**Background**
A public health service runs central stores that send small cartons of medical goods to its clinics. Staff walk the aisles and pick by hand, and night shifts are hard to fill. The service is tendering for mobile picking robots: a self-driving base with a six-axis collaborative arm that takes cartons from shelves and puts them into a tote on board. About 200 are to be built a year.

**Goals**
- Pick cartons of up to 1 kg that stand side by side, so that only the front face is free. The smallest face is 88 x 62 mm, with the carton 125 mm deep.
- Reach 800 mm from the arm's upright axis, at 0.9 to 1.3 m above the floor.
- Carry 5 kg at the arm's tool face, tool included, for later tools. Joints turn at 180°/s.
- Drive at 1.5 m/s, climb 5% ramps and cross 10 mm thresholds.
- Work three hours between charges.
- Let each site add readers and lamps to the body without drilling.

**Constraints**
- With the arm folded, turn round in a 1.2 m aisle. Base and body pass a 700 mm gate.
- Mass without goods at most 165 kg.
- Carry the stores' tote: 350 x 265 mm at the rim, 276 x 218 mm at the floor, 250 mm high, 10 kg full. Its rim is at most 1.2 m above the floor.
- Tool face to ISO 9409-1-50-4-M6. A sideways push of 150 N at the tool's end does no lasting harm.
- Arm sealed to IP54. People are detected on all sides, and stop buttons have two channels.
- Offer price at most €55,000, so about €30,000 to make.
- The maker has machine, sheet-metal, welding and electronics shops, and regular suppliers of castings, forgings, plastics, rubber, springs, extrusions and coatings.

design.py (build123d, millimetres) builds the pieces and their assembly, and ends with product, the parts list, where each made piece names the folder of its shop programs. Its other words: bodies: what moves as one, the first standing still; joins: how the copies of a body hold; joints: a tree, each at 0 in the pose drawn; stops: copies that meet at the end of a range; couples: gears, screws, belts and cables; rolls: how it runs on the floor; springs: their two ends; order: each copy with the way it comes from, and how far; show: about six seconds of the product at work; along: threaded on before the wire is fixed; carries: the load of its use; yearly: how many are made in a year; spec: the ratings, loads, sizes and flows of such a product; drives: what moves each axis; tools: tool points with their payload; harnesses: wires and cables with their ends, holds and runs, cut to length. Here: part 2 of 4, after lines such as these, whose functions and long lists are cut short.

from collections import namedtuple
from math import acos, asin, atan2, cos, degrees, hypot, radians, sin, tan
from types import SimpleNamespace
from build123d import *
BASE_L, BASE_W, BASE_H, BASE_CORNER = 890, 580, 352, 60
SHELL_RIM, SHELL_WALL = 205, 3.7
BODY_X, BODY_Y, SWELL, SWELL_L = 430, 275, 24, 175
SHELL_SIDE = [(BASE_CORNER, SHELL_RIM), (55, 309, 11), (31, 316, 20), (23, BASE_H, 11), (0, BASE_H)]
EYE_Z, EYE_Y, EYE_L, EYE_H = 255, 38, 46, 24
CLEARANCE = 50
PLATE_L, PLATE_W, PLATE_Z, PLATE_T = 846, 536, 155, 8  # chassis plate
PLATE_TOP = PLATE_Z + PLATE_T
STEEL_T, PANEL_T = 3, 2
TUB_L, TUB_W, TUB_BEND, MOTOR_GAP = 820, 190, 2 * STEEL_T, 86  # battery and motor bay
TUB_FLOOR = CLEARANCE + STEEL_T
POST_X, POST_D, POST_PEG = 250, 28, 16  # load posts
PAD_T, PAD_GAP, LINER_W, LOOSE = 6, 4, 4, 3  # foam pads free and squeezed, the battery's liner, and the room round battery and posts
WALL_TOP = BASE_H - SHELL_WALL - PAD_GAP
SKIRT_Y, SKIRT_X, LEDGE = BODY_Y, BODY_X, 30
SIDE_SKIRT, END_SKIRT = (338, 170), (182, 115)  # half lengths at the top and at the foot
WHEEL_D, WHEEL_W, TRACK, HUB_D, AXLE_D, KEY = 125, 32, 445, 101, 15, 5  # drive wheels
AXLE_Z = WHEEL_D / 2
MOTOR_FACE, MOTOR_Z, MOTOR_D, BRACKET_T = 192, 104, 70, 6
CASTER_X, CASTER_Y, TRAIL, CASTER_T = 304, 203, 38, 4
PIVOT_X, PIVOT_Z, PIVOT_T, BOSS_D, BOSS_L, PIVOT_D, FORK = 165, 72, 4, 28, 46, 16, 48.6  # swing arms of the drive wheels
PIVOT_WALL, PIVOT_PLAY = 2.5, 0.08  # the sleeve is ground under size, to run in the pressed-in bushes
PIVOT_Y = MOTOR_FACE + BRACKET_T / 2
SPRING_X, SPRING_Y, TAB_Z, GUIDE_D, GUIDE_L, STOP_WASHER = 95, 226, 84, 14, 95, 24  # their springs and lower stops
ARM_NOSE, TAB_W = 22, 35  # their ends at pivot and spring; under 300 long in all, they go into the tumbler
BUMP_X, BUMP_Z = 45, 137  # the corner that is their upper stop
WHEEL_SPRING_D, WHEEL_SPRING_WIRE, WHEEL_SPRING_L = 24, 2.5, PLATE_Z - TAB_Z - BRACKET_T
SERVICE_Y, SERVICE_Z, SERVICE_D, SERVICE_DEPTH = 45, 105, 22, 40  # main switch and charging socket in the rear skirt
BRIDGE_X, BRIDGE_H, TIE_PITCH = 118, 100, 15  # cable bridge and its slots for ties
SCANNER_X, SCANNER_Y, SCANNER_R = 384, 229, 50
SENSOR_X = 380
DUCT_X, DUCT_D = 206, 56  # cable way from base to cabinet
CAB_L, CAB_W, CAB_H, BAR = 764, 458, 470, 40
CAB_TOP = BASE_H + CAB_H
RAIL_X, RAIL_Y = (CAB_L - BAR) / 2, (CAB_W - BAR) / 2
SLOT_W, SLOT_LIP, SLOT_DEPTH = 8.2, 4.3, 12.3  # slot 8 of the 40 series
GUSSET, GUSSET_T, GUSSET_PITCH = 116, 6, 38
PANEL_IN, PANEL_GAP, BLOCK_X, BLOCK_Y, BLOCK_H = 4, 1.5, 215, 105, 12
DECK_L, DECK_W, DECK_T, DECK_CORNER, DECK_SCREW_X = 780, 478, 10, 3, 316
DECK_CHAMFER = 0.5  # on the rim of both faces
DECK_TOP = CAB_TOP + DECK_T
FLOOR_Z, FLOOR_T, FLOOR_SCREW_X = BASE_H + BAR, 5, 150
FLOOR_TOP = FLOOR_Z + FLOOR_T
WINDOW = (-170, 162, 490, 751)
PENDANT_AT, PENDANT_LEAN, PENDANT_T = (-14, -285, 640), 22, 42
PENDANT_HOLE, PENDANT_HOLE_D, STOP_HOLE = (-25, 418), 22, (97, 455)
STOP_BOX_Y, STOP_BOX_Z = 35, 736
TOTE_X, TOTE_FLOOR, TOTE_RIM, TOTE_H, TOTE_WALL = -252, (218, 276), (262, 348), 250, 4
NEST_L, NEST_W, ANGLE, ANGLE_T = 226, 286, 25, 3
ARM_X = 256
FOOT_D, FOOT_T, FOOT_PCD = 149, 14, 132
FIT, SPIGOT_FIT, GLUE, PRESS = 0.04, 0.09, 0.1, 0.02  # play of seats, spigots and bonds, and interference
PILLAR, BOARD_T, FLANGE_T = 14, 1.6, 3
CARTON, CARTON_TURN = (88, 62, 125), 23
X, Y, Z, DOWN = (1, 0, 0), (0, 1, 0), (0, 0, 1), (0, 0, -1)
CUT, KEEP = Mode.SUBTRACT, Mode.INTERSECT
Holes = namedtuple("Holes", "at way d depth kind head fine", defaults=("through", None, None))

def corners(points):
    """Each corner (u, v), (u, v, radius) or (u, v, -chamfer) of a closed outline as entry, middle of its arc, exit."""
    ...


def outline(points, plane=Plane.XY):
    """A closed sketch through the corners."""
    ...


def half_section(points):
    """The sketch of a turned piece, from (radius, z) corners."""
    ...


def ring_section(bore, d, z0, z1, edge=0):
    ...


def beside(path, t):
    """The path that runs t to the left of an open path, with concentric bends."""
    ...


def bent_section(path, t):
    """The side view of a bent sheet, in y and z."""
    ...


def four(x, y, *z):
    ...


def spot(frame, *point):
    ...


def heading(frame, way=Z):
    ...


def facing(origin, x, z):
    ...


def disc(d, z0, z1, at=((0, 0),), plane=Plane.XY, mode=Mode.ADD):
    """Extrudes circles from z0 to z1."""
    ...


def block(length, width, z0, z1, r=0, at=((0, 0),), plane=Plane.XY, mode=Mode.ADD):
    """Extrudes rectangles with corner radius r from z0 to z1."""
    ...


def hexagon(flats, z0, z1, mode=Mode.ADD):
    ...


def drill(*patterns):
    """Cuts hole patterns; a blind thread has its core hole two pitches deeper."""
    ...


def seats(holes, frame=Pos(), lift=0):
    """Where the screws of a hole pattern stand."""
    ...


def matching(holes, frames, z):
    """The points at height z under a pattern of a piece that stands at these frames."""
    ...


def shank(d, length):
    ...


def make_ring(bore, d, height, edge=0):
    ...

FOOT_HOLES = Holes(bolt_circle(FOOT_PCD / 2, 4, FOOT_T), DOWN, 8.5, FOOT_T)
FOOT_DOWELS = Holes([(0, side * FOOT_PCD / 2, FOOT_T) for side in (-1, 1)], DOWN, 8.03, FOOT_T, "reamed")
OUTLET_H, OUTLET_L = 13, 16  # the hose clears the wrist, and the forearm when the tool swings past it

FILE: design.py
def make_hose_fitting():
    with BuildPart() as fitting:
        disc(5, -4, 0)
        hexagon(9, 0, 6)
        disc(10, 6, OUTLET_H + 5.5)
        disc(9, 0, OUTLET_L, [(0, OUTLET_H)], Plane.YZ)
        disc(3, -4, OUTLET_H + 2, mode=CUT)
        disc(2.5, 0, OUTLET_L, [(0, OUTLET_H)], Plane.YZ, CUT)
    return fitting.part


HOSE_D = 6
BAND_W, EYE_OFF = 16, 7


def make_hose_band(d):
    """Stainless band with a bell-mouthed clip that grips the hose."""
    with BuildPart() as band:  # the buckle that draws it tight is left out
        disc(d + 1.2, -BAND_W / 2, BAND_W / 2)
        block(3.5, 8, -4, 4, at=[(d / 2 + 1, 0)])
        with Locations((d / 2 + EYE_OFF, 0)):
            add(Solid.revolve(half_section(ring_section(HOSE_D, HOSE_D + 5, -6, 6, -1.2)), 360, Axis.Z))
        disc(d, -BAND_W, BAND_W, mode=CUT)
    return band.part


def make_carton():
    with BuildPart() as carton:
        block(CARTON[0], CARTON[1], 0, CARTON[2], 1)
    return carton.part


# ---------------------------------------------------------------- bought electrical units
# A unit stands on two ears at its x ends. Its sockets: kind, place on its case, the way the plug comes out.
Box3 = namedtuple("Box3", "at size sockets")
PLUGS = {"XT90": (21, 10, 10), "XT60": (15.5, 8.2, 8), "XT30": (10.2, 5.2, 6), "Micro-Fit 2x2": (6.9, 6.9, 6), "Micro-Fit 2x3": (9.9, 6.9, 6), "Micro-Fit 2x4": (12.9, 6.9, 6), "RJ45": (13.5, 13, 13),
         "USB-A": (16, 8, 12), "C13": (25, 17, 17), "M12 8": (15, 15, 9), "M17 4": (21, 21, 10), "ferrule": (18, 8, 0), "port": (12, 12, 0)}
COLLAR = 4


def on_top(at, size, **sockets):
    return Box3(at, size, {name: (kind, (x, y, size[2]), Z) for name, (kind, x, y) in sockets.items()})


UNITS = {
    "Battery": on_top((-200, 0, TUB_FLOOR), (280, 164, 190), out=("XT60", 115, 0), cabinet=("XT90", 75, 22), charge=("XT30", 115, 45), switch=("Micro-Fit 2x2", 115, -35)),
    "Motor controller": on_top((210, 0, TUB_FLOOR), (140, 140, 30), supply=("ferrule", 10, -50), left=("ferrule", -45, -52), right=("ferrule", -45, 52),
                               left_encoder=("Micro-Fit 2x2", -45, -22), right_encoder=("Micro-Fit 2x2", -45, 22), usb=("USB-A", 10, 55), enable=("Micro-Fit 2x2", -15, -20)),
    "Contactor": on_top((190, -145, PLATE_TOP), (70, 56, 58), line=("ferrule", -20, 14), load=("ferrule", 20, 14), coil=("Micro-Fit 2x2", -20, -14)),
    "Safety controller": on_top((-70, -150, PLATE_TOP), (120, 90, 60), front=("Micro-Fit 2x3", -45, -25), rear=("Micro-Fit 2x3", -45, 28), supply=("Micro-Fit 2x2", 45, 30),
                                coil_1=("Micro-Fit 2x2", 45, -32), coil_2=("Micro-Fit 2x2", 45, -9), enable=("Micro-Fit 2x2", 20, -8), arm=("Micro-Fit 2x4", 18, -30),
                                left=("Micro-Fit 2x3", -8, 0), right=("Micro-Fit 2x3", 14, 28), net=("RJ45", -18, 28)),
    "Computer": on_top((-64, 156, PLATE_TOP), (128, 96, 52), camera=("USB-A", -50, -20), supply=("Micro-Fit 2x2", 49, -34), lights=("Micro-Fit 2x2", 27, -34),
                       motors=("USB-A", 47, -12), net=("RJ45", 47, 10), sonar=("USB-A", 47, 34)),
    "Router": on_top((130, 155, PLATE_TOP), (100, 80, 28), computer=("RJ45", -20, 5), supply=("Micro-Fit 2x2", -38, -28), safety=("RJ45", 8, -26), arm=("RJ45", 34, 5)),
    "Breaker": on_top((225, -140, FLOOR_TOP), (36, 80, 70), line=("ferrule", 0, 26), load=("ferrule", 0, -26)),
    "Inverter": on_top((290, -10, FLOOR_TOP), (72, 190, 150), supply=("ferrule", 0, -75), mains=("C13", 0, 60)),
    "Vacuum pump": on_top((275, 140, FLOOR_TOP), (100, 60, 80), supply=("Micro-Fit 2x2", -38, 12), port=("port", -19, -15)),
    "Arm controller": Box3((-80, 0, FLOOR_TOP), (475, 268, 423), {
        "mains": ("C13", (237.5, 85, 300), X), "arm": ("M17 4", (237.5, 0, 290), X), "net": ("RJ45", (237.5, 45, 200), X),
        "safety": ("Micro-Fit 2x4", (237.5, -45, 200), X), "pump": ("Micro-Fit 2x2", (237.5, 95, 160), X), "stop": ("Micro-Fit 2x3", (237.5, 97, 110), X),
        "pendant": ("M12 8", (237.5, -80, 290), X)}),
}
CONTACTOR_PITCH = 102  # two in series


def unit_places(name):
    return [Pos(*UNITS[name].at) * Pos(-k * CONTACTOR_PITCH, 0, 0) for k in range(2 if name == "Contactor" else 1)]


def ear_screw(name):
    return 3 if name == "Motor controller" else 4


def ear_holes(name):
    length, width, _ = UNITS[name].size
    return Holes(four(length / 2 + 6, width / 2 - 20, 2) if width > 120 else [(side * (length / 2 + 6), 0, 2) for side in (-1, 1)], DOWN, ear_screw(name) + 0.5, 2)


def ear_threads(names, z, depth):
    return Holes([p for name in names for p in matching(ear_holes(name), unit_places(name), z)], DOWN, ear_screw(names[0]), depth, "tapped")


def socket_plane(name, socket):
    _, at, out = UNITS[name].sockets[socket]
    return Plane(at, Y if out == X else X, out)


def make_unit(name, *holes, ears=True, fins=0):
    length, width, height = UNITS[name].size
    with BuildPart() as case:
        block(length, width, 0, height, 4)
        chamfer(case.edges().group_by(Axis.Z)[-1], 1.5)
        if ears:
            block(length + 24, width - 10, 0, 2, 3)
            drill(ear_holes(name))
        for side in (-1, 1) * bool(fins):
            block(4, 6, 8, height - 8, at=[((k + 1) * length / (fins + 1) - length / 2, side * width / 2) for k in range(fins)], mode=CUT)
        for socket, (kind, _, _) in UNITS[name].sockets.items():
            wide, thick, deep = PLUGS[kind]
            block(wide + 3, thick + 3, 0, COLLAR, 1, plane=socket_plane(name, socket))
            if deep:
                block(wide + 0.4, thick + 0.4, COLLAR - deep, COLLAR, plane=socket_plane(name, socket), mode=CUT)
                block(wide - 4, thick / 4, COLLAR - deep, COLLAR - 1, plane=socket_plane(name, socket))  # contact carrier
        drill(*holes)
    return case.part


PUMP_PORT, FILTER_H = Holes([tuple(socket_plane("Vacuum pump", "port").offset(COLLAR).origin)], DOWN, 5, 7, "tapped blind"), 55


def make_vacuum_filter():
    with BuildPart() as body:
        revolve(half_section([(0, -5), (2.5, -5, -0.5), (2.5, 5), (9, 5, 1), (9, 42, 2), (5.5, 42), (5.5, FILTER_H, -0.5), (0, FILTER_H)]), Axis.Z)
        hexagon(12, 0, 5)
        disc(3, -5, FILTER_H, mode=CUT)
    return body.part


ON_PLATE, ON_FLOOR = ["Contactor", "Safety controller", "Computer", "Router"], ["Breaker", "Inverter", "Vacuum pump", "Arm controller"]
POWER_BOARD, POWER_BOARD_AT = (120, 150), (25, 0, PLATE_TOP + PILLAR)
POWER_BOARD_HOLES = Holes(four(POWER_BOARD[0] / 2 - 5, POWER_BOARD[1] / 2 - 5, BOARD_T) + [(side * (POWER_BOARD[0] / 2 - 5), 0, BOARD_T) for side in (-1, 1)], DOWN, 3.2, BOARD_T)


def make_power_board():
    with BuildPart() as board:
        block(*POWER_BOARD, 0, BOARD_T, 3)
        drill(POWER_BOARD_HOLES)
    return board.part


# ---------------------------------------------------------------- base
BOTH_SIDES = [Rot(0, 0, 180), Pos()]  # pieces drawn on +y: the near copy, then the far one
BOTH_ENDS = [Rot(0, 0, 90), Rot(0, 0, -90)]  # the front copy, then the rear one
CASTERS = [Pos(x, y, 0) for x, y in four(CASTER_X, CASTER_Y)]
SCANNERS = [side * Pos(SCANNER_X, SCANNER_Y, PLATE_TOP) * Rot(0, 0, -45) * Pos(0, -SCANNER_R, 0) for side in BOTH_SIDES]
SENSORS = [end * Pos(0, SENSOR_X, PLATE_TOP) for end in BOTH_ENDS]
STRAP = Pos(UNITS["Battery"].at[0], 0, PLATE_TOP)
BRIDGE = Pos(BRIDGE_X, 0, PLATE_TOP)
POSTS = four(POST_X, RAIL_Y)
PIVOTS = [Pos(-PIVOT_X, y, 0) for y in (-PIVOT_Y, PIVOT_Y)]
SPRING_SEATS = [(SPRING_X, y) for y in (-SPRING_Y, SPRING_Y)]
CHASSIS_EARTH = Holes([(310, -140, PLATE_TOP)], DOWN, 5, PLATE_T, "tapped")
TIE_MOUNTS = [(43, -185, 90), (43, 185, 90), (-280, -110, 0), (280, -113, 0), (230, 100, 0), (250, 150, -20)]  # x, y, direction

CASTER_HOLES = Holes(four(40, 30, PLATE_Z - CASTER_T), Z, 9, CASTER_T)
BRACKET_HOLES = Holes([(x, FORK / 2 + 21, PLATE_Z - PIVOT_T) for x in (-18, 18)], Z, 9, PIVOT_T)
PIVOT_HOLE = Holes([(0, FORK / 2 + PIVOT_T, PIVOT_Z)], (0, -1, 0), 10.5, PIVOT_T)
MOTOR_HOLES = Holes([(x, MOTOR_FACE + BRACKET_T, MOTOR_Z + z) for x, z in four(24, 14)], (0, -1, 0), 6.6, BRACKET_T)
MOTOR_PILOT = Holes([(0, MOTOR_FACE + BRACKET_T, AXLE_Z)], (0, -1, 0), 22.3, BRACKET_T)
UPRIGHT_FOOT = Holes([(x, -22, STEEL_T) for x in (-30, 30)], DOWN, 5.5, STEEL_T)
SCANNER_HOLES = Holes([(x, -STEEL_T, 102) for x in (-32, 32)], Y, 5.5, STEEL_T)
SCREW_RELIEF = Holes([spot(SCANNERS[1].inverse(), *matching(CASTER_HOLES, CASTERS[3:], PLATE_TOP)[2])], Z, 11, STEEL_T)  # over the tip of a caster's screw
SENSOR_HOLES = Holes([(x, -STEEL_T, EYE_Z - PLATE_TOP) for x in (-22, 22)], Y, 5.5, STEEL_T)
STRAP_HOLES = Holes([(0, y, PANEL_T) for y in (-102, 102)], DOWN, 5.5, PANEL_T)
SIDE_SKIRT_HOLES = Holes([(x, SKIRT_Y - LEDGE + 7, PLATE_TOP + PANEL_T) for x in (-300, -120, 120, 300)], DOWN, 5.4, PANEL_T)  # for M4 clinch nuts
SKIRT_SCREW_HOLES = Holes(matching(SIDE_SKIRT_HOLES, BOTH_SIDES, PLATE_Z), Z, 4.5, PLATE_T)  # the side skirts come off from below, and free the drives
END_SKIRT_HOLES = Holes([(x, SKIRT_X - LEDGE + 7, PLATE_TOP + PANEL_T) for x in (-120, 120)], DOWN, 4.5, PANEL_T)
PLATE_THREADS = [
    Holes(matching(CASTER_HOLES, CASTERS, PLATE_TOP) + matching(BRACKET_HOLES, [at * side for at in PIVOTS for side in BOTH_SIDES], PLATE_TOP)
          + [(*p, PLATE_TOP) for p in SPRING_SEATS], DOWN, 8, PLATE_T, "tapped"),
    Holes(matching(UPRIGHT_FOOT, SCANNERS + SENSORS, PLATE_TOP) + matching(STRAP_HOLES, [STRAP, BRIDGE], PLATE_TOP) + CHASSIS_EARTH.at, DOWN, 5, PLATE_T, "tapped"),
    Holes(matching(END_SKIRT_HOLES, BOTH_ENDS, PLATE_TOP) + [(x, y, PLATE_TOP) for x, y, _ in TIE_MOUNTS], DOWN, 4, PLATE_T, "tapped"),
    ear_threads(ON_PLATE, PLATE_TOP, PLATE_T),
    Holes(matching(POWER_BOARD_HOLES, [Pos(*POWER_BOARD_AT)], PLATE_TOP), DOWN, 3, PLATE_T, "tapped")]
# The hatch over the motor controller, and windows that save weight and let air under the units: x, y, length, width
PLATE_WINDOWS = [(220, 0, 240, 166), (25, 0, 90, 160), (-64, 156, 104, 72), (-70, -150, 100, 66), (130, 155, 84, 56), (190, -145, 54, 36),
                 (-300, 129, 180, 46), (-300, -138, 180, 28), (330, 125, 110, 38), (360, -130, 60, 44), (-20, -228, 190, 22), (-20, 228, 190, 22)]
BATTERY_BAY = (*(side + 2 * LOOSE for side in UNITS["Battery"].size[:2]), 7)


def make_chassis_plate():
    with BuildPart() as plate:
        with BuildSketch(Plane.XY.offset(PLATE_Z)):
            RectangleRounded(PLATE_L, PLATE_W, 45)
            with Locations(UNITS["Battery"].at[:2]):
                RectangleRounded(*BATTERY_BAY, mode=CUT)
            for x, y, length, width in PLATE_WINDOWS:
                with Locations((x, y)):
                    RectangleRounded(length, width, 10, mode=CUT)
            with Locations(*POSTS):
                Circle(POST_PEG / 2 + 0.15, mode=CUT)
        extrude(amount=PLATE_T)
        drill(*PLATE_THREADS, SKIRT_SCREW_HOLES)
    return plate.part


TUB = [(-TUB_W / 2, PLATE_Z), (-TUB_W / 2, CLEARANCE, TUB_BEND), (TUB_W / 2, CLEARANCE, TUB_BEND), (TUB_W / 2, PLATE_Z)]
TUB_THREADS = ear_threads(["Motor controller"], TUB_FLOOR, STEEL_T)
TUB_DRAINS = Holes([(end * (TUB_L / 2 - 40), 0, TUB_FLOOR) for end in (-1, 1)], DOWN, 6.6, STEEL_T)  # they also hold it on the machine


def make_chassis_tub():
    with BuildPart() as tub:
        extrude(bent_section(TUB, STEEL_T), TUB_L / 2, both=True)
        block(MOTOR_GAP, 6 * STEEL_T, 0, PLATE_Z, at=[(0, side * TUB_W / 2) for side in (-1, 1)], mode=CUT)  # gaps in which the motors rise and fall
        drill(TUB_THREADS, TUB_DRAINS)
    return tub.part


def make_chassis_wall():
    with BuildPart() as wall:
        with BuildSketch():
            Rectangle(2 * POST_X - POST_D, WALL_TOP - PLATE_TOP, align=(Align.CENTER, Align.MIN))
            with Locations((-150, 97), (0, 97), (150, 97)):
                RectangleRounded(120, 120, 20, mode=CUT)
            RectangleRounded(100, 40, 8, mode=CUT)
        extrude(amount=STEEL_T)
    return wall.part


LOAD_POST = [(0, PLATE_Z + 1), (POST_PEG / 2, PLATE_Z + 1, -0.8), (POST_PEG / 2, PLATE_TOP), (POST_D / 2, PLATE_TOP), (POST_D / 2, BASE_H, -0.5), (0, BASE_H)]
POST_THREAD = Holes([(0, 0, BASE_H)], DOWN, 8, 18, "tapped blind")


def make_load_post():
    with BuildPart() as post:
        revolve(half_section(LOAD_POST), Axis.Z)
        drill(POST_THREAD)
    return post.part


SWING_ARM = [(MOTOR_FACE, TAB_Z + 26), (MOTOR_FACE, TAB_Z, 14), (SPRING_Y + 18, TAB_Z)]
PIVOT_BRACKET = [(FORK / 2 + 36, PLATE_Z), (FORK / 2, PLATE_Z, 2 * PIVOT_T), (FORK / 2, PIVOT_Z - 16)]
BOSS_BORE = Holes([(0, 0, BOSS_L / 2)], DOWN, PIVOT_D + 2, BOSS_L, "reamed")
BOSS = ring_section(BOSS_BORE.d - 1, BOSS_D, -BOSS_L / 2, BOSS_L / 2, 1)
# Each drive wheel rises and falls 14 between these stops: the foot of a 5% ramp asks for 7.6, and a 20 mm sill under two casters for 11.3.
BUMP = degrees(asin((PLATE_Z - PIVOT_Z) / hypot(PIVOT_X + BUMP_X, BUMP_Z - PIVOT_Z)) - atan2(BUMP_Z - PIVOT_Z, PIVOT_X + BUMP_X))
DROOP = degrees(asin((TAB_Z - PLATE_Z + GUIDE_L) / (PIVOT_X + SPRING_X + STOP_WASHER / 2)))


def swing_arm(hand):
    """Carries a gear motor between its pivot and the tab for its spring; hand is the side of x on which the tab lies."""
    low, nose, near, far, root = AXLE_Z - 17.5, -PIVOT_X - ARM_NOSE, SPRING_X - TAB_W / 2, SPRING_X + TAB_W / 2, TAB_Z + 22
    plate = [(nose, low, 20), (35, low, 8), (near - 8, root, 4), (far, root), (far, root + 20, 8), (BUMP_X, BUMP_Z), (-BUMP_X, BUMP_Z, 20), (nose, 99, 20)]
    with BuildPart() as arm:
        extrude(outline([(hand * p[0], *p[1:]) for p in plate], Plane.XZ.offset(-MOTOR_FACE)), BRACKET_T, Y)
        extrude(Pos(hand * SPRING_X, 0, 0) * bent_section(SWING_ARM, BRACKET_T), (far - near) / 2, both=True)
        disc(BOSS_D + 0.3, MOTOR_FACE, MOTOR_FACE + BRACKET_T, [(hand * PIVOT_X, PIVOT_Z)], ACROSS, CUT)
        with BuildSketch(Plane.XY.offset(TAB_Z)):
            with Locations((hand * (SPRING_X + 1), SPRING_Y)):
                SlotOverall(GUIDE_D + 5, GUIDE_D + 2)
        extrude(amount=BRACKET_T, mode=CUT)
        drill(MOTOR_HOLES, MOTOR_PILOT)
    return arm.part


def make_left_swing_arm():
    return swing_arm(-1)


def make_right_swing_arm():
    return swing_arm(1)


def make_pivot_boss():
    with BuildPart() as boss:
        revolve(half_section(BOSS), Axis.Z)
        drill(BOSS_BORE)
    return boss.part


def make_pivot_sleeve():
    return make_ring(PIVOT_D - 2 * PIVOT_WALL, PIVOT_D - PIVOT_PLAY, FORK)


def make_pivot_bracket():
    low = PIVOT_BRACKET[-1][1]
    with BuildPart() as bracket:
        extrude(bent_section(PIVOT_BRACKET, PIVOT_T), 32, both=True)
        for side in (-1, 1):
            extrude(outline([(side * 14, low), (side * 32, low), (side * 32, 115)], Plane.XZ), 100, Y, mode=CUT)
        drill(BRACKET_HOLES, PIVOT_HOLE)
    return bracket.part


GUIDE_WALL = 2.5


def make_spring_guide():
    return make_ring(GUIDE_D - 2 * GUIDE_WALL, GUIDE_D, GUIDE_L)


def make_wheel_spring():
    """Its 160 N and the drive's weight press the wheel on the floor with 300 N, and still with 165 N at the lower stop."""
    return make_ring(WHEEL_SPRING_D - 2 * WHEEL_SPRING_WIRE, WHEEL_SPRING_D, WHEEL_SPRING_L)


def upright(height):
    return [(-34, 0), (0, 0, 2 * STEEL_T), (0, height)]


SCANNER_BRACKET, SENSOR_BRACKET = upright(116), upright(106)


def make_scanner_bracket():
    with BuildPart() as bracket:
        extrude(bent_section(SCANNER_BRACKET, STEEL_T), 42, both=True)
        drill(UPRIGHT_FOOT, SCANNER_HOLES, SCREW_RELIEF)
    return bracket.part


def make_sensor_bracket():
    with BuildPart() as bracket:
        extrude(bent_section(SENSOR_BRACKET, STEEL_T), 42, both=True)
        drill(UPRIGHT_FOOT, SENSOR_HOLES)
    return bracket.part


STRAP_Y, BATTERY_TOP = UNITS["Battery"].size[1] / 2 + 2, TUB_FLOOR + UNITS["Battery"].size[2]
BATTERY_STRAP, CABLE_BRIDGE = ([(-112, 0), (-STRAP_Y, 0, 4), (-STRAP_Y, z, 2), (STRAP_Y, z, 2), (STRAP_Y, 0, 4), (112, 0)] for z in (BATTERY_TOP + PAD_GAP - PLATE_TOP, BRIDGE_H))


def hoop(path, width):
    with BuildPart() as strap:
        extrude(bent_section(path, PANEL_T), width / 2, both=True)
        drill(STRAP_HOLES)
    return strap.part


def make_battery_strap():
    return hoop(BATTERY_STRAP, 40)


def make_cable_bridge():
    with BuildPart() as bridge:
        add(hoop(CABLE_BRIDGE, 16))
        block(6, 5, BRIDGE_H, BRIDGE_H + PANEL_T, 1, [(0, k * TIE_PITCH) for k in range(-5, 6)], mode=CUT)
    return bridge.part


def make_foam_pad():
    with BuildPart() as pad:
        block(150, 24, -PAD_T, 0, 2)
    return pad.part


def make_battery_liner():
    length, width, r = BATTERY_BAY
    with BuildPart() as liner:
        block(length, width, 0, PAD_T, r)
        block(length - 2 * LINER_W, width - 2 * LINER_W, 0, PAD_T, r - LINER_W, mode=CUT)
    return liner.part


def skirt_path(face):
    return [(face - LEDGE, PLATE_TOP), (face - PANEL_T, PLATE_TOP, 3), (face - PANEL_T, CLEARANCE + 5)]


def skirt(face, tip, foot, *holes):
    """A ledge that lies on the chassis, and an apron with an arch for the caster at each end."""
    with BuildPart() as sheet:
        extrude(bent_section(skirt_path(face), PANEL_T), tip, both=True)
        for side in (-1, 1):
            extrude(outline([(side * foot, 0), (side * foot, 140, 60), (side * (tip + 20), 140), (side * (tip + 20), 0)], Plane.XZ), 500, Y, mode=CUT)
        drill(*holes)
    return sheet.part


def make_side_skirt():
    return skirt(SKIRT_Y, *SIDE_SKIRT, SIDE_SKIRT_HOLES)


def make_end_skirt():
    return skirt(SKIRT_X, *END_SKIRT, END_SKIRT_HOLES)


SERVICE_HOLES = Holes([(x, SKIRT_X, SERVICE_Z) for x in (SERVICE_Y, -SERVICE_Y)], (0, -1, 0), SERVICE_D + 0.5, PANEL_T)


def make_service_skirt():
    return skirt(SKIRT_X, *END_SKIRT, END_SKIRT_HOLES, SERVICE_HOLES)


def make_panel_device(head, mouth):
    """Key switch or charging socket for a 22.5 hole to IEC 60947-5-1."""
    r = SERVICE_D / 2
    with BuildPart() as device:
        revolve(half_section([(0, -SERVICE_DEPTH), (r - 1, -SERVICE_DEPTH, -1), (r - 1, -14), (r, -14, -0.5), (r, 0), (r + 3.5, 0), (r + 3.5, head, -1), (0, head)]), Axis.Z)
        block(*mouth, head - 10, head, min(mouth) / 2 - 0.1, mode=CUT)
    return device.part


def shell_plan(r, z, wall):
    """A level section with corner radius r; it swells at the two corners that hold the scanners."""
    x, y, swell = BODY_X - BASE_CORNER + r, BODY_Y - BASE_CORNER + r, SWELL * (r + wall / 2) / BASE_CORNER
    half = [(x, -y, r), (x, BODY_Y - SWELL_L, 600), (x + swell, y + swell, r), (BODY_X - SWELL_L, y, 600)]
    return outline([*half, *[(-u, -v, radius) for u, v, radius in half]], Plane.XY.offset(z))


def shell_body(wall=0):
    """The shell's outside, or with a wall its inside, lofted band by band along the side profile."""
    foot, *bends, _ = corners(beside([(BASE_CORNER + 0.5, SHELL_RIM - 10), *SHELL_SIDE[1:]], wall))
    with BuildPart() as body:
        for below, bend in zip([foot, *bends], bends):
            loft([shell_plan(p.X, p.Y, wall) for p in (below[2], bend[0])], ruled=True)
            loft([shell_plan(p.X, p.Y, wall) for p in bend])
    return body.part


def make_shell():
    with BuildPart() as shell:
        add(shell_body())
        add(shell_body(SHELL_WALL), mode=CUT)
        split(bisect_by=Plane.XY.offset(SHELL_RIM), keep=Keep.TOP)
        disc(POST_D + LOOSE, BASE_H - 10, BASE_H, POSTS, mode=CUT)
        disc(DUCT_D + 30, BASE_H - 10, BASE_H, [(DUCT_X, 0)], mode=CUT)
        with BuildSketch(Plane.YZ):
            with Locations((-EYE_Y, EYE_Z), (EYE_Y, EYE_Z)):
                SlotOverall(EYE_L, EYE_H)
        extrude(amount=BASE_L, both=True, mode=CUT)
    return shell.part


WHEEL_HUB = [((AXLE_D + FIT) / 2, 0, -0.5), (HUB_D / 2 + 3, 0, -0.5), (HUB_D / 2 + 3, 2), (HUB_D / 2, 2), (HUB_D / 2, WHEEL_W, -1), (HUB_D / 2 - 8, WHEEL_W, -0.5),
             (HUB_D / 2 - 8, 22, 2), ((AXLE_D + FIT) / 2, 22, -0.5)]
TYRE = [((HUB_D + GLUE) / 2, 2, -0.5), (WHEEL_D / 2, 2, 3), (WHEEL_D / 2, WHEEL_W, 3), ((HUB_D + GLUE) / 2, WHEEL_W)]
KEYWAY = AXLE_D / 2 + 2.3  # DIN 6885: key 5 h9 x 5 (4.97 to 5 wide) in a keyway 5 D10 (5.03 to 5.078)
WHEEL_Y = (TRACK - WHEEL_W) / 2 - 1


def make_wheel_hub():
    with BuildPart() as hub:
        revolve(half_section(WHEEL_HUB), Axis.Z)
        block(KEYWAY, KEY + FIT, 0, WHEEL_W, at=[(KEYWAY / 2, 0)], mode=CUT)
    return hub.part


def make_tyre():
    with BuildPart() as tyre:
        revolve(half_section(TYRE), Axis.Z)
    return tyre.part


MOTOR_THREADS = Holes([(x, MOTOR_FACE, z) for x, _, z in MOTOR_HOLES.at], (0, -1, 0), 6, 12, "tapped blind")
ACROSS = Plane((0, 0, 0), (-1, 0, 0), Y)


def make_gearmotor():
    with BuildPart() as motor:
        disc(MOTOR_D, 40, MOTOR_FACE, [(0, MOTOR_Z)], ACROSS)
        block(35, 70, 145, MOTOR_FACE, 17, [(0, AXLE_Z + 17.5)], ACROSS)
        disc(22, MOTOR_FACE, MOTOR_FACE + 5, [(0, AXLE_Z)], ACROSS)
        disc(60, 8, 40, [(0, MOTOR_Z)], ACROSS)  # brake and encoder
        disc(19.06, MOTOR_FACE - 30, MOTOR_FACE + 5, [(0, AXLE_Z)], ACROSS, CUT)
        drill(MOTOR_THREADS)
    return motor.part


AXLE_THREAD = Holes([(0, 0, 21.5)], DOWN, 6, 16, "tapped blind")


def make_drive_axle():
    with BuildPart() as axle:
        revolve(half_section([(0, MOTOR_FACE - 30 - WHEEL_Y), (9.5, MOTOR_FACE - 30 - WHEEL_Y), (9.5, 0), (AXLE_D / 2, 0), (AXLE_D / 2, 21.5, -0.5), (0, 21.5)]), Axis.Z)
        block(KEY, KEY, 2, 20, at=[(AXLE_D / 2 - 0.5, 0)])
        drill(AXLE_THREAD)
    return axle.part


def make_caster_plate():
    with BuildPart() as plate:
        block(102, 82, PLATE_Z - CASTER_T, PLATE_Z, 10)
        disc(68, PLATE_Z - 12, PLATE_Z - CASTER_T)
        disc(20, PLATE_Z - 24, PLATE_Z - 12)
        disc(30, PLATE_Z - 27, PLATE_Z - 24)
        drill(CASTER_HOLES)
    return plate.part


def make_caster_fork():
    crown = PLATE_Z - 23.95
    with BuildPart() as fork:
        extrude(outline([(29, crown + 4), (-29, crown + 4), (-TRAIL - 19, AXLE_Z - 14, 13), (-TRAIL + 10, AXLE_Z - 14, 13)], Plane.XZ), 22, both=True)
        block(200, 38, 0, crown, mode=CUT)
        disc(74, crown, PLATE_Z - 12.05)
        disc(20.1, crown, PLATE_Z, mode=CUT)
        disc(12, -22, 22, [(-TRAIL, AXLE_Z)], Plane.XZ)
        for y in (-27, 22):
            disc(17, y, y + 5, [(-TRAIL, AXLE_Z)], Plane.XZ)
    return fork.part


def make_caster_wheel():
    half = [(6.05, 18.8), (15, 18.8), (17, 7, 2), (42, 7, 2), (45, WHEEL_W / 2), (WHEEL_D / 2, WHEEL_W / 2, 8)]
    with BuildPart() as wheel:
        revolve(half_section([*half, *[(p[0], -p[1], *p[2:]) for p in reversed(half)]]), Axis.Z)
    return wheel.part


def threads_behind(holes):
    return Holes([(x, 0, z) for x, _, z in holes.at], Y, 5, 9, "tapped blind")


def make_scanner():
    """Hangs head down, so that its window lies in the gap under the shell."""
    with BuildPart() as scanner:
        disc(2 * SCANNER_R, 58, 132, [(0, SCANNER_R)])
        block(2 * SCANNER_R, SCANNER_R, 58, 132, at=[(0, SCANNER_R / 2)])
        disc(2 * SCANNER_R + 10, 2.5, 10, [(0, SCANNER_R + 6)])  # guard of the window
        with Locations((0, SCANNER_R, 10)):
            Cone(SCANNER_R - 4, SCANNER_R - 1, 48, align=(Align.CENTER, Align.CENTER, Align.MIN))
        drill(threads_behind(SCANNER_HOLES))
    return scanner.part


def make_sensor(lens):
    """Depth camera or pair of ultrasonic heads, behind the shell's oval windows."""
    z = EYE_Z - PLATE_TOP
    with BuildPart() as sensor:
        block(140, 36, 0, 41, 8, [(0, z)], ACROSS)
        disc(lens, 39, 41, [(-EYE_Y, z), (EYE_Y, z)], ACROSS, CUT)
        drill(threads_behind(SENSOR_HOLES))
    return sensor.part


SIDE_LIGHT, END_LIGHT, LIGHT_W, LIGHT_H, LIGHT_IN = 620, 300, 13, 16, 11.5
LIGHT_SOCKETS = (-30, 30)  # JST PH, in the back of a side light


def make_light(length, sockets=()):
    with BuildPart() as light:
        extrude(outline([(-LIGHT_W / 2, 0), (LIGHT_W / 2, 0), (LIGHT_W / 2, LIGHT_H, 8), (-LIGHT_W / 2, LIGHT_H)], Plane.YZ), length / 2, both=True)
        for x in sockets:
            block(8.2, 4.9, LIGHT_W / 2 - 4.5, LIGHT_W / 2, at=[(x, LIGHT_H / 2)], plane=Plane.XZ, mode=CUT)
    return light.part


def make_tie_mount():
    with BuildPart() as mount:
        block(10, 26, 0, 2, 2, [(0, 7)])
        block(8, 12, 2, 7, at=[(0, 13)])
        block(5, 12, 2, 5, at=[(0, 13)], mode=CUT)
        disc(4.5, 0, 2, mode=CUT)
    return mount.part


# ---------------------------------------------------------------- cabinet
def quarters(points):
    return [(p[0] * c - p[1] * n, p[0] * n + p[1] * c, *p[2:]) for c, n in ((1, 0), (0, 1), (-1, 0), (0, -1)) for p in points]


HALF_SLOT = [(BAR / 2, SLOT_W / 2, 0.8), (BAR / 2 - SLOT_LIP, SLOT_W / 2, 0.5), (BAR / 2 - SLOT_LIP, 10, 0.8), (12, 10, 1), (BAR / 2 - SLOT_DEPTH, 5.7, 1)]
PROFILE = quarters([*[(u, -v, r) for u, v, r in HALF_SLOT], *reversed(HALF_SLOT), (BAR / 2, BAR / 2, 3)])
LONG_RAIL, CROSS_RAIL = CAB_L - 2 * BAR, CAB_W - 2 * BAR
RAIL_HOLES = Holes([(0, BAR / 2, z) for z in (-POST_X, POST_X)], (0, -1, 0), 9, BAR)
ARM_BOLT = FOOT_PCD / 2 * cos(radians(45))


def profile_sketch():
    with BuildSketch() as section:
        add(outline(PROFILE))
        Circle(3.4, mode=CUT)
        with Locations(*four(15, 15)):
            RectangleRounded(5, 5, 1, mode=CUT)
    return section.sketch


def profile(length, *holes):
    with BuildPart() as bar:
        extrude(profile_sketch(), length / 2, both=True)
        drill(*holes)
    return bar.part


def make_cabinet_post():
    return profile(CAB_H)


def make_bottom_rail():
    return profile(LONG_RAIL, RAIL_HOLES)


def make_top_rail():
    return profile(LONG_RAIL)


def make_cross_rail():
    return profile(CROSS_RAIL)


def nut_threads(count):
    return Holes([((k - (count - 1) / 2) * GUSSET_PITCH, 0, -0.8) for k in range(count)], DOWN, 8, SLOT_LIP + 5.2, "tapped")


def make_slot_nut(count):
    with BuildPart() as nut:
        extrude(outline([(-8, -SLOT_LIP), (-8, -SLOT_LIP - 6, -2), (8, -SLOT_LIP - 6, -2), (8, -SLOT_LIP), (3.9, -SLOT_LIP), (3.9, -0.8), (-3.9, -0.8), (-3.9, -SLOT_LIP)],
                        Plane.YZ), (count - 1) * GUSSET_PITCH / 2 + 10, both=True)
        drill(nut_threads(count))
    return nut.part


GUSSET_HOLES = Holes([(BAR / 2 + a * GUSSET_PITCH, BAR / 2 + b * GUSSET_PITCH, GUSSET_T) for a, b in ((2, 0), (1, 0), (0, 0), (0, 1), (0, 2))], DOWN, 8.5, GUSSET_T)


def make_gusset():
    with BuildPart() as gusset:
        extrude(outline([(0, 0, 2), (GUSSET, 0, 2), (GUSSET, BAR, 2), (BAR, GUSSET, 2), (0, GUSSET, 2)]), GUSSET_T, Z)
        drill(GUSSET_HOLES)
    return gusset.part


CORNER_HOLES = [Holes([(24, 6, 0)], (0, -1, 0), 8.5, 6), Holes([(6, 24, 0)], (-1, 0, 0), 8.5, 6)]
CORNER_W = 36


def make_rail_bracket():
    with BuildPart() as bracket:
        extrude(outline([(0, 0), (BAR, 0), (BAR, 6), (6, 6), (6, BAR), (0, BAR)]), CORNER_W / 2, both=True)
        drill(*CORNER_HOLES)
    return bracket.part


BLOCK_FACE = BAR / 2 - PANEL_IN - PANEL_T
BLOCK_THREAD = Holes([(0, BLOCK_FACE, BLOCK_H)], (0, -1, 0), 5, 12, "tapped blind")


def make_panel_block():
    with BuildPart() as holder:
        extrude(outline([(-8, -SLOT_LIP - 3), (8, -SLOT_LIP - 3), (8, -SLOT_LIP), (4, -SLOT_LIP), (4, 0), (BLOCK_FACE, 0), (BLOCK_FACE, 20), (-8, 20, -5), (-8, 0), (-4, 0),
                         (-4, -SLOT_LIP), (-8, -SLOT_LIP)], Plane.YZ), 10, both=True)
        drill(BLOCK_THREAD)
    return holder.part


def panel_holes(x):
    return Holes([(a, z, PANEL_T) for a in (-x, x) for z in (FLOOR_Z + BLOCK_H, CAB_TOP - BAR - BLOCK_H)], DOWN, 5.5, PANEL_T)


def panel_sketch(opening, vents=()):
    """Seen from outside, with heights above the floor."""
    x, low, high = opening / 2 - PANEL_GAP, FLOOR_Z + PANEL_GAP, CAB_TOP - BAR - PANEL_GAP
    with BuildSketch() as sketch:  # its cut corners pass the gussets, so that it comes off after four screws
        add(outline([(*p, BAR - GUSSET) for p in ((-x, low), (x, low), (x, high), (-x, high))]))
        for z in vents:
            with Locations((0, z)), GridLocations(16, 0, 13, 1):
                SlotOverall(70, 6, rotation=90, mode=CUT)
    return sketch.sketch


def make_pendant_panel():
    x0, x1, z0, z1 = WINDOW
    with BuildPart() as panel:
        extrude(panel_sketch(LONG_RAIL), PANEL_T)
        block(x1 - x0, z1 - z0, 0, PANEL_T, 2, [((x0 + x1) / 2, (z0 + z1) / 2)], mode=CUT)
        disc(PENDANT_HOLE_D, 0, PANEL_T, [PENDANT_HOLE], mode=CUT)
        drill(panel_holes(BLOCK_X))
    return panel.part


def make_far_panel():
    with BuildPart() as panel:
        extrude(panel_sketch(LONG_RAIL, vents=[700]), PANEL_T)  # air outlet
        drill(panel_holes(BLOCK_X))
    return panel.part


def make_front_panel():
    with BuildPart() as panel:
        extrude(panel_sketch(CROSS_RAIL, vents=[500]), PANEL_T)  # air inlet
        drill(panel_holes(BLOCK_Y))
    return panel.part


STOP_BOX_HOLES = Holes([(STOP_BOX_Y, STOP_BOX_Z + z, 0) for z in (-35, 25)], Z, 4.5, PANEL_T)
STOP_BOX_THREADS = Holes([(x, z, PANEL_T) for x, z, _ in STOP_BOX_HOLES.at], Z, 4, 8, "tapped blind")


def make_rear_panel():
    with BuildPart() as panel:
        extrude(panel_sketch(CROSS_RAIL), PANEL_T)
        disc(12.4, 0, PANEL_T, [STOP_HOLE], mode=CUT)
        drill(panel_holes(BLOCK_Y), STOP_BOX_HOLES)
    return panel.part


STOP_BOX, STOP_BASE, STOP_TOP = (68, 92), 48, 80
STOP_GLAND = (STOP_BOX_Y, STOP_BOX_Z - STOP_BOX[1] / 2 - 16, 30)

def make_stop_box():
    with BuildPart() as box:
        block(*STOP_BOX, PANEL_T, STOP_BASE, 5, [(STOP_BOX_Y, STOP_BOX_Z)])
        disc(15, 0, 16, plane=Plane(STOP_GLAND, X, Y))
        with Locations(Plane((STOP_BOX_Y, STOP_BOX_Z + STOP_BOX[1] / 2, 33), X, Y)):  # domed cap on the top entry
            add(Solid.revolve(half_section([(0, 0), (13, 0), (13, 10), (22, 10, 1), (22, 24, 9), (0, 27)]), 360, Axis.Z))
        drill(STOP_BOX_THREADS)
    return box.part


def make_stop_cover():
    with BuildPart() as cover:
        block(STOP_BOX[0], STOP_BOX[1] + 4, STOP_BASE, STOP_TOP, 5, [(STOP_BOX_Y, STOP_BOX_Z)])
        fillet(cover.edges().group_by(Axis.Z)[-1], 3)
        disc(30, STOP_TOP, STOP_TOP + 12, [(STOP_BOX_Y, STOP_BOX_Z + 22)])
    return cover.part


def make_stop_button():
    with BuildPart() as button:
        revolve(half_section([(0, 0), (13, 0), (13, 10, 2), (20, 15, 1.5), (19, 28, 4), (0, 30)]), Axis.Z)
    return button.part


def make_push_button():
    with BuildPart() as button:
        revolve(half_section([(0, 0), (12, 0), (12, 6, 1.5), (9, 6), (9, 8, 1), (0, 8)]), Axis.Z)
    return button.part


PENDANT = Pos(*PENDANT_AT) * Rot(90 - PENDANT_LEAN, 0, 0)
PENDANT_THREADS = Holes(four(50, 37.5, -PENDANT_T), Z, 5, 9, "tapped blind")
PENDANT_GLAND, SCREEN, PENDANT_STOP, PENDANT_POWER = (0, -152, -22), (246, 185), (146, 12), (148, 68)


def make_pendant():
    with BuildPart() as pendant:
        extrude(outline([(-151, -122, 14), (150, -122, 16), (178, 10, 300), (172, 118, 18), (-151, 118, 14)]), PENDANT_T, DOWN)
        fillet(pendant.edges().group_by(Axis.Z)[0], 12)
        fillet(pendant.edges().group_by(Axis.Z)[-1], 5)
        block(*SCREEN, -3, 0, mode=CUT)
        disc(44, 0, 2, [PENDANT_STOP])
        drill(PENDANT_THREADS)
    return pendant.part


def make_pendant_gland():
    with BuildPart() as gland:
        revolve(half_section([(0, 0), (7.5, 0, 2), (8.5, 22), (0, 22)]), Axis.Z)
        hexagon(18, 22, 30)
    return gland.part


def make_screen():
    with BuildPart() as screen:
        block(*SCREEN, -3, -1)
    return screen.part


HANGER_Y, HANGER_W, TONGUE_W = BAR / 2 - RAIL_Y, 360, 140
_, BACK_Y, BACK_Z = spot(PENDANT, 0, -60, -PENDANT_T)
TONGUE_ROOT = BACK_Z + (HANGER_Y - BACK_Y) / tan(radians(PENDANT_LEAN))
PENDANT_BRACKET = [(HANGER_Y, CAB_TOP - 5), (HANGER_Y, TONGUE_ROOT, 2 * STEEL_T), (BACK_Y, BACK_Z)]
HANGER_HOLES = Holes([(x, HANGER_Y + STEEL_T, CAB_TOP - BAR / 2) for x in (-120, 90)], (0, -1, 0), 8.5, STEEL_T)
STUD_NECK, STUD_HEAD, STUD_DROP = 6, 10, 6  # the pendant hangs on its studs in four keyholes, and lifts off


def make_pendant_stud():
    neck = STEEL_T + 0.4
    with BuildPart() as stud:
        revolve(half_section([*shank(5, 8), (2.5, 0), (STUD_NECK / 2, 0), (STUD_NECK / 2, neck), (STUD_HEAD / 2, neck, -0.4), (STUD_HEAD / 2, neck + 2.5, -0.8), (0, neck + 2.5)]), Axis.Z)
        hexagon(3, neck, neck + 2.5, CUT)
    return stud.part


def make_pendant_bracket():
    """A plate that screens the window from inside, with a tongue bent out of it for the pendant."""
    x = PENDANT_AT[0]
    with BuildPart() as bracket:
        with BuildSketch(Plane.XZ.offset(-HANGER_Y)):
            add(outline([(-HANGER_W / 2, 440, 5), (HANGER_W / 2, 440, 5), (HANGER_W / 2, 778, 5), (140, 778, 3), (140, CAB_TOP - 5, 5), (-HANGER_W / 2, CAB_TOP - 5, 5)]))
            with Locations((x, TONGUE_ROOT + 5)):
                Rectangle(TONGUE_W + 8, 225, align=(Align.CENTER, Align.MAX), mode=CUT)
        extrude(amount=-STEEL_T)
        extrude(Pos(x, 0, 0) * bent_section(PENDANT_BRACKET, STEEL_T), TONGUE_W / 2, both=True)
        with BuildSketch(Plane(PENDANT).offset(-PENDANT_T)):
            for x, y, _ in PENDANT_THREADS.at:
                with Locations((x, y + STUD_DROP / 2 + 0.2)):
                    SlotCenterToCenter(STUD_DROP, STUD_NECK + 0.4, rotation=90)
                with Locations((x, y + STUD_DROP)):
                    Circle(STUD_HEAD / 2 + 0.4)
        extrude(amount=-STEEL_T, mode=CUT)
        drill(HANGER_HOLES)
    return bracket.part


FLOOR_HOLES = Holes(four(FLOOR_SCREW_X, RAIL_Y, FLOOR_TOP), DOWN, 8.5, FLOOR_T)
FLOOR_THREADS = ear_threads(ON_FLOOR, FLOOR_TOP, FLOOR_T)
FLOOR_EARTH = Holes([(x, y, FLOOR_TOP) for x, y in ((228, -48), (185, -70), (205, 75))], DOWN, 5, FLOOR_T, "tapped")  # to inverter, deck and chassis


def make_cabinet_floor():
    with BuildPart() as floor:
        with BuildSketch(Plane.XY.offset(FLOOR_Z)):
            RectangleRounded(LONG_RAIL - 4, CROSS_RAIL - 4, 5)
            RectangleRounded(2 * FLOOR_SCREW_X + 60, 2 * RAIL_Y + 24, 5)
            RectangleRounded(2 * RAIL_X + 24, 2 * BLOCK_Y - 24, 5)
            with Locations((DUCT_X, 0)):
                Circle(DUCT_D / 2, mode=CUT)
        extrude(amount=FLOOR_T)
        drill(FLOOR_HOLES, FLOOR_THREADS, FLOOR_EARTH)
    return floor.part


NEST_ENDS = [Pos(TOTE_X, 0, DECK_TOP) * side * Pos(0, NEST_W / 2, 0) for side in BOTH_SIDES]
NEST_SIDES = [Pos(TOTE_X, 0, DECK_TOP) * end * Pos(0, NEST_L / 2, 0) for end in BOTH_ENDS]
NEST_HOLES = Holes([(x, 15, ANGLE_T) for x in (-90, 90)], DOWN, 5.5, ANGLE_T)
NEST_END_L, NEST_SIDE_L = NEST_L + 2 * ANGLE, NEST_W - 1


def nest_angle(length):
    with BuildPart() as angle:
        extrude(outline([(0, 0), (ANGLE, 0), (ANGLE, ANGLE_T), (ANGLE_T, ANGLE_T), (ANGLE_T, ANGLE), (0, ANGLE)], Plane.YZ), length / 2, both=True)
        drill(NEST_HOLES)
    return angle.part


def make_nest_end():
    return nest_angle(NEST_END_L)


def make_nest_side():
    return nest_angle(NEST_SIDE_L)


ARM = Pos(ARM_X, 0, DECK_TOP)
DECK_HOLES = Holes(four(DECK_SCREW_X, RAIL_Y, 0), DOWN, 9, DECK_T, head=(18,))
DECK_ARM_HOLES = Holes(matching(FOOT_HOLES, [ARM], 0), DOWN, 9, DECK_T)
DECK_DOWELS = Holes(matching(FOOT_DOWELS, [ARM], 0), DOWN, 8 - PRESS, 7, "reamed blind")
DECK_THREADS = Holes(matching(NEST_HOLES, NEST_ENDS + NEST_SIDES, 0), DOWN, 5, DECK_T, "tapped")
DECK_PORT = Holes([(ARM_X, 95, 0)], DOWN, 5, DECK_T, "tapped")  # M5 pneumatic port with an elbow on each face; the shoulder swings over the upper one
DECK_EARTH = Holes([(ARM_X, -85, -DECK_T)], Z, 5, DECK_T, "tapped")
DECK_CABLE_D = 40  # under the arm's foot


def deck_plate():
    with BuildPart() as plate:
        block(DECK_L, DECK_W, -DECK_T, 0, DECK_CORNER)
    return plate.part


def make_deck():
    with BuildPart() as deck:
        add(deck_plate())
        chamfer(deck.edges().filter_by(Plane.XY), DECK_CHAMFER)
        disc(DECK_CABLE_D, -DECK_T, 0, [(ARM_X, 0)], mode=CUT)
        drill(DECK_HOLES, DECK_ARM_HOLES, DECK_DOWELS, DECK_THREADS, DECK_PORT, DECK_EARTH)
    return deck.part


def make_tote():
    """Folded twin-wall tote: a doubled rim, a hand notch, a seam and weld dimples in each end."""
    size = lambda z, grow: [a + (b - a) * z / TOTE_H + 2 * grow for a, b in zip(TOTE_FLOOR, TOTE_RIM)]
    lean = Vector(0, (TOTE_RIM[1] - TOTE_FLOOR[1]) / 2, TOTE_H).normalized()
    with BuildPart() as tote:
        for z0, grow, mode in ((0, 0, Mode.ADD), (TOTE_H - 50, 2.5, Mode.ADD), (TOTE_WALL, -TOTE_WALL, CUT)):
            for z in (z0, TOTE_H):
                with BuildSketch(Plane.XY.offset(z)):
                    RectangleRounded(*size(z, grow), 7 + grow)
            loft(ruled=True, mode=mode)
        block(104, 80, -TOTE_H, TOTE_H, 16, [(0, TOTE_H)], Plane.XZ, CUT)
        for side in BOTH_SIDES:
            wall = Plane(side * facing((0, TOTE_FLOOR[1] / 2, 0), (-1, 0, 0), (0, lean.Z, -lean.Y)))
            disc(22, -1.5, 4, [(-20, 30), (20, 30), (-18, 182), (18, 182), (-92, 222), (92, 222)], wall, CUT)
            block(2, 220, -1.5, 4, at=[(0, 108)], plane=wall, mode=CUT)
        disc(4, -62, 62, [(side * HANDLE_Y, HANDLE_Z) for side in (-1, 1)], Plane.YZ, CUT)
    return tote.part


HANDLE_Y, HANDLE_Z = TOTE_RIM[1] / 2 - 1.5, TOTE_H - 5


def make_tote_handle():
    with BuildPart() as wire:
        disc(4, -62, 62, [(HANDLE_Y, HANDLE_Z)], Plane.YZ)
    return wire.part


# ---------------------------------------------------------------- places, in the order of assembly
# Screws in the drives, the casters and the arm are set with medium thread locker.
PLACES, BODIES, JOINS, JOINTS, COUPLES, DRIVES, STOPS, SPRINGS, ORDER = {}, {"chassis": []}, [], [], [], [], [], [], []


def place(piece, frames, body="chassis"):
    """Gives a piece further copies, and returns their names."""
    frames = frames if isinstance(frames, list) else [frames]
    names = [f"{piece}-{len(PLACES.get(piece, [])) + k + 1}" for k in range(len(frames))]
    PLACES.setdefault(piece, []).extend(frames)
    BODIES.setdefault(body, []).extend(names)
    return names


def put(steps, copies, way=None, travel=60, **how):
    steps.append({"put": copies, **({"from": way, "travel": travel} if way else {}), **how})
    return copies[0]


def fit(steps, piece, frames, way=None, travel=60, body="chassis", join=None):
    copies = place(piece, frames, body)
    if join:
        JOINS.extend([copy, *join] for copy in copies)
    return put(steps, copies, way, travel)


def screw(steps, piece, frames, body="chassis", travel=40, then=None):
    """Screws come along their own axis, if need be after a move from the side."""
    if then:
        return put(steps, place(piece, frames, body), path=[heading(frames[0], (0, 0, travel)), then])
    return fit(steps, piece, frames, heading(frames[0]), travel, body)


def group(steps, name, inner, way=None, travel=60, **how):
    steps.append({"group": name, "steps": inner})
    put(steps, ["@" + name], way, travel, **how)


def hinge(name, on, moves, at, axis, **more):
    JOINTS.append({"name": name, "type": "hinge", "on": on, "moves": moves, "at": at, "axis": axis, **more})


def build_wheel_drive(hand, side, pivot, seat):
    """A sprung drive that comes off the chassis as one, from below."""
    name, swing, out, back = hand + " wheel", hand + " swing arm", heading(side, Y), heading(side, (0, -1, 0))
    axle, drive, wheel = side * facing((0, WHEEL_Y, AXLE_Z), Z, Y), [], []
    halves = [pivot * side * turn for turn in BOTH_SIDES]  # inboard, outboard
    ends = [half * facing((0, 0, PIVOT_Z), Z, Y) for half in halves]
    arm = fit(drive, swing.capitalize(), side, body=swing)
    boss = fit(drive, "Pivot boss", ends[1], out, 60, swing, (arm, "weld"))  # MIG fillet on both sides
    for end in ends:
        fit(drive, "Pivot bush", end * Pos(0, 0, BOSS_L / 2), heading(end), 30, swing, (boss, "press"))
    motor = place("Gearmotor", side, swing) + place("Drive axle", axle, name)
    put(drive, motor, back, 80)
    screw(drive, "Motor screw", seats(MOTOR_HOLES, side), swing)
    hub = fit(wheel, "Wheel hub", axle, body=name)
    fit(wheel, "Tyre", axle, out, body=name, join=(hub, "glue"))
    group(drive, name, wheel, out, 80)
    fit(drive, "Wheel washer", axle * Pos(0, 0, 22), out, body=name)
    screw(drive, "Motor screw", [axle * Pos(0, 0, 24)], name)
    fit(drive, "Pivot sleeve", ends[1] * Pos(0, 0, -FORK / 2), out, 80)
    for half in halves:
        fit(drive, "Pivot bracket", half, heading(half, Y))
    screw(drive, "Pivot bolt", seats(PIVOT_HOLE, halves[1]), travel=90)
    screw(drive, "Pivot nut", seats(PIVOT_HOLE, halves[0]))
    group(ORDER, name + " drive", drive, path=[[0, out[1] * 110, 0], [0, 0, -120]])
    screw(ORDER, "Bracket screw", [at for half in halves for at in seats(BRACKET_HOLES, half)])
    spring = fit(ORDER, "Wheel spring", seat * Pos(0, 0, PLATE_Z - WHEEL_SPRING_L), out)
    below = seat * Pos(0, 0, PLATE_Z - GUIDE_L)
    fit(ORDER, "Spring guide", below, DOWN, 110)
    washer = fit(ORDER, "Stop washer", below * Pos(0, 0, -2), DOWN)
    screw(ORDER, "Guide screw", [below * Pos(0, 0, -2) * Rot(180, 0, 0)], travel=120)

    hinge(swing, "chassis", swing, spot(pivot, 0, 0, PIVOT_Z), Y, range=[-BUMP, DROOP])
    hinge(name, swing, name, spot(axle, 0, 0, WHEEL_W / 2), Y)
    STOPS.extend([{"joint": swing, "at": -BUMP, "between": [arm, "Chassis plate-1"]}, {"joint": swing, "at": DROOP, "between": [arm, washer]}])
    SPRINGS.append({"copy": spring, "from": ["chassis", spot(seat, 0, 0, PLATE_Z)], "to": [swing, spot(seat, 0, 0, PLATE_Z - WHEEL_SPRING_L)]})
    DRIVES.append({"joint": name, "by": motor, "rated": 8, "peak": 20, "speed": round(degrees(1500 / AXLE_Z)), "brake": True})


def build_chassis():
    plate = fit(ORDER, "Chassis plate", Pos())
    fit(ORDER, "Chassis tub", Pos(), DOWN, join=(plate, "weld"))  # MIG stitch welds
    fit(ORDER, "Load post", [Pos(*p) for p in POSTS], Z, join=(plate, "weld"))
    fit(ORDER, "Chassis wall", [side * facing((0, RAIL_Y + STEEL_T / 2, PLATE_TOP), X, (0, -1, 0)) for side in BOTH_SIDES], Z, 200, join=(plate, "weld"))
    JOINS.extend([f"Chassis wall-{k % 2 + 1}", f"Load post-{k + 1}", "weld"] for k in range(4))
    for hand, side, pivot, seat in zip(("left", "right"), BOTH_SIDES, PIVOTS, SPRING_SEATS):
        build_wheel_drive(hand, side, pivot, Pos(*seat))
    for k, at in enumerate(CASTERS, 1):
        fork, wheel, axle = f"caster {k} swivel", f"caster {k} wheel", at * facing((-TRAIL, 0, AXLE_Z), Z, Y)
        put(ORDER, place("Caster plate", at) + place("Caster fork", at, fork) + place("Caster wheel", axle, wheel), DOWN, 120)
        screw(ORDER, "Caster screw", seats(CASTER_HOLES, at))
        hinge(fork, "chassis", fork, spot(at, 0, 0, PLATE_Z - 18), Z)
        hinge(wheel, fork, wheel, spot(axle, 0, 0, 0), Y)


def fit_unit(name, travel):
    for at in unit_places(name):
        fit(ORDER, name, at, Z, travel)
        screw(ORDER, {3: "Tub screw", 4: "Unit screw"}[ear_screw(name)], seats(ear_holes(name), at), travel=travel)


def earth_screws(steps, holes, frame=Pos(), travel=40):
    """Each holds one ring terminal on bare metal, and nothing else."""
    screw(steps, "Earth washer", seats(holes, frame), travel=travel)
    screw(steps, "Earth screw", seats(holes, frame, 1), travel=travel)  # no room is drawn for the ring under the washer


LIGHTS = [side * Pos(0, SKIRT_Y - LIGHT_IN, PLATE_TOP + PANEL_T) for side in BOTH_SIDES] + [end * Pos(0, SKIRT_X - LIGHT_IN, PLATE_TOP + PANEL_T) for end in BOTH_ENDS]
TIES = [Pos(x, y, PLATE_TOP) * Rot(0, 0, angle) for x, y, angle in TIE_MOUNTS]


def equip_base():
    fit(ORDER, "Battery liner", Pos(*UNITS["Battery"].at[:2], PLATE_Z + 1), Z, 200, join=("Chassis plate-1", "glue"))
    fit(ORDER, "Battery", Pos(*UNITS["Battery"].at), Z, 310)
    steps = []
    strap = fit(steps, "Battery strap", STRAP)
    fit(steps, "Foam pad", STRAP * Pos(0, 0, BATTERY_STRAP[2][1]) * Rot(0, 0, 90), DOWN, 100, join=(strap, "glue"))
    group(ORDER, "battery strap", steps, Z, 200)
    screw(ORDER, "Small bracket screw", seats(STRAP_HOLES, STRAP), travel=200)
    for name in ["Motor controller", *ON_PLATE]:
        fit_unit(name, 310)
    board = Pos(*POWER_BOARD_AT)
    screw(ORDER, "Board pillar", seats(POWER_BOARD_HOLES, board, -BOARD_T - PILLAR), travel=200)
    fit(ORDER, "Power board", board, Z, 200)
    screw(ORDER, "Board screw", seats(POWER_BOARD_HOLES, board), travel=200)
    fit(ORDER, "Cable bridge", BRIDGE, Z, 200)
    screw(ORDER, "Small bracket screw", seats(STRAP_HOLES, BRIDGE), travel=200)
    earth_screws(ORDER, CHASSIS_EARTH, travel=200)
    for k, (at, piece) in enumerate(zip(SCANNERS + SENSORS, ("Scanner", "Scanner", "Depth camera", "Ultrasonic sensor")), 1):
        steps, scanner = [], piece == "Scanner"
        fit(steps, "Scanner bracket" if scanner else "Sensor bracket", at)
        fit(steps, piece, at, heading(at, Y))
        screw(steps, "Small bracket screw", seats(SCANNER_HOLES if scanner else SENSOR_HOLES, at))
        group(ORDER, f"sensor {k}", steps, Z, 200)
        screw(ORDER, "Small bracket screw", seats(UPRIGHT_FOOT, at), travel=200)
    fit(ORDER, "Tie mount", TIES, Z, 200)
    screw(ORDER, "Unit screw", [at * Pos(0, 0, 2) for at in TIES], travel=200)
    for k, (at, light, piece) in enumerate(zip(BOTH_SIDES + BOTH_ENDS, LIGHTS, ("Side skirt", "Side skirt", "End skirt", "Service skirt")), 1):
        steps, side = [], piece == "Side skirt"
        skirt = fit(steps, piece, at)
        if side:
            fit(steps, "Clinch nut", seats(SIDE_SKIRT_HOLES, at), Z, 20, join=(skirt, "press"))
        if piece == "Service skirt":
            for device, seat in zip(("Main switch", "Charging socket"), seats(SERVICE_HOLES, at)):
                fit(steps, device, seat, X)
            fit(steps, "Device nut", seats(SERVICE_HOLES, at, -PANEL_T - 5), (-1, 0, 0))
        fit(steps, "Side light" if side else "End light", light, heading(at, Y), join=(skirt, "glue"))  # adhesive tape
        group(ORDER, f"skirt {k}", steps, heading(at, Y), 80)
        if not side:
            screw(ORDER, "Unit screw", seats(END_SKIRT_HOLES, at))
    screw(ORDER, "Skirt screw", seats(SKIRT_SCREW_HOLES))
    steps = []
    shell = fit(steps, "Shell", Pos())  # its pads lie on the chassis walls and press it up against the cabinet
    fit(steps, "Foam pad", [Pos(*p) for p in four(150, RAIL_Y, BASE_H - SHELL_WALL)], DOWN, 160, join=(shell, "glue"))
    group(ORDER, "shell", steps, Z, 200)


WALLS = {name: turn * facing((0, -half, 0), X, (0, -1, 0)) for name, turn, half in (
    ("Pendant", Pos(), CAB_W / 2), ("Rear", Rot(0, 0, 90), CAB_L / 2), ("Far", Rot(0, 0, 180), CAB_W / 2), ("Front", Rot(0, 0, 270), CAB_L / 2))}
PANELS = {name: wall * Pos(0, 0, -PANEL_IN - PANEL_T) for name, wall in WALLS.items()}
RAIL_BRACKETS = {(x, side): Pos(ARM_X + x * ARM_BOLT - BAR / 2, side * CROSS_RAIL / 2, CAB_TOP - BAR / 2) * Rot(0, 0, 135 + side * 45) for x in (-1, 1) for side in (-1, 1)}
BRACKET_NUTS = {1: facing((24, 0, 0), X, Y), -1: facing((0, 24, 0), Y, X)}
MIDDLE = BASE_H + CAB_H / 2
FILTER = seats(PUMP_PORT, Pos(*UNITS["Vacuum pump"].at))[0]
DECK_ELBOWS = [facing((*DECK_PORT.at[0][:2], z), outlet, up) for z, outlet, up in ((CAB_TOP, (0, -1, 0), DOWN), (DECK_TOP, (1, 1, 0), Z))]


def half_width(name):
    return CAB_L / 2 if name in ("Pendant", "Far") else CAB_W / 2


def gusset_place(name, end, up):
    turn = {(-1, -1): 0, (1, -1): 90, (1, 1): 180, (-1, 1): 270}[end, up]
    return WALLS[name] * Pos(end * half_width(name), MIDDLE + up * CAB_H / 2, 0) * Rot(0, 0, turn)


def gusset_seats(name, up, ends=(-1, 1), post=True):
    """The three screws of each gusset in its post, or the two in its rail."""
    rows = [seats(GUSSET_HOLES, gusset_place(name, end, up))[::end * up] for end in ends]
    return [seat for row in rows for seat in (row[2:] if post else row[:2])]
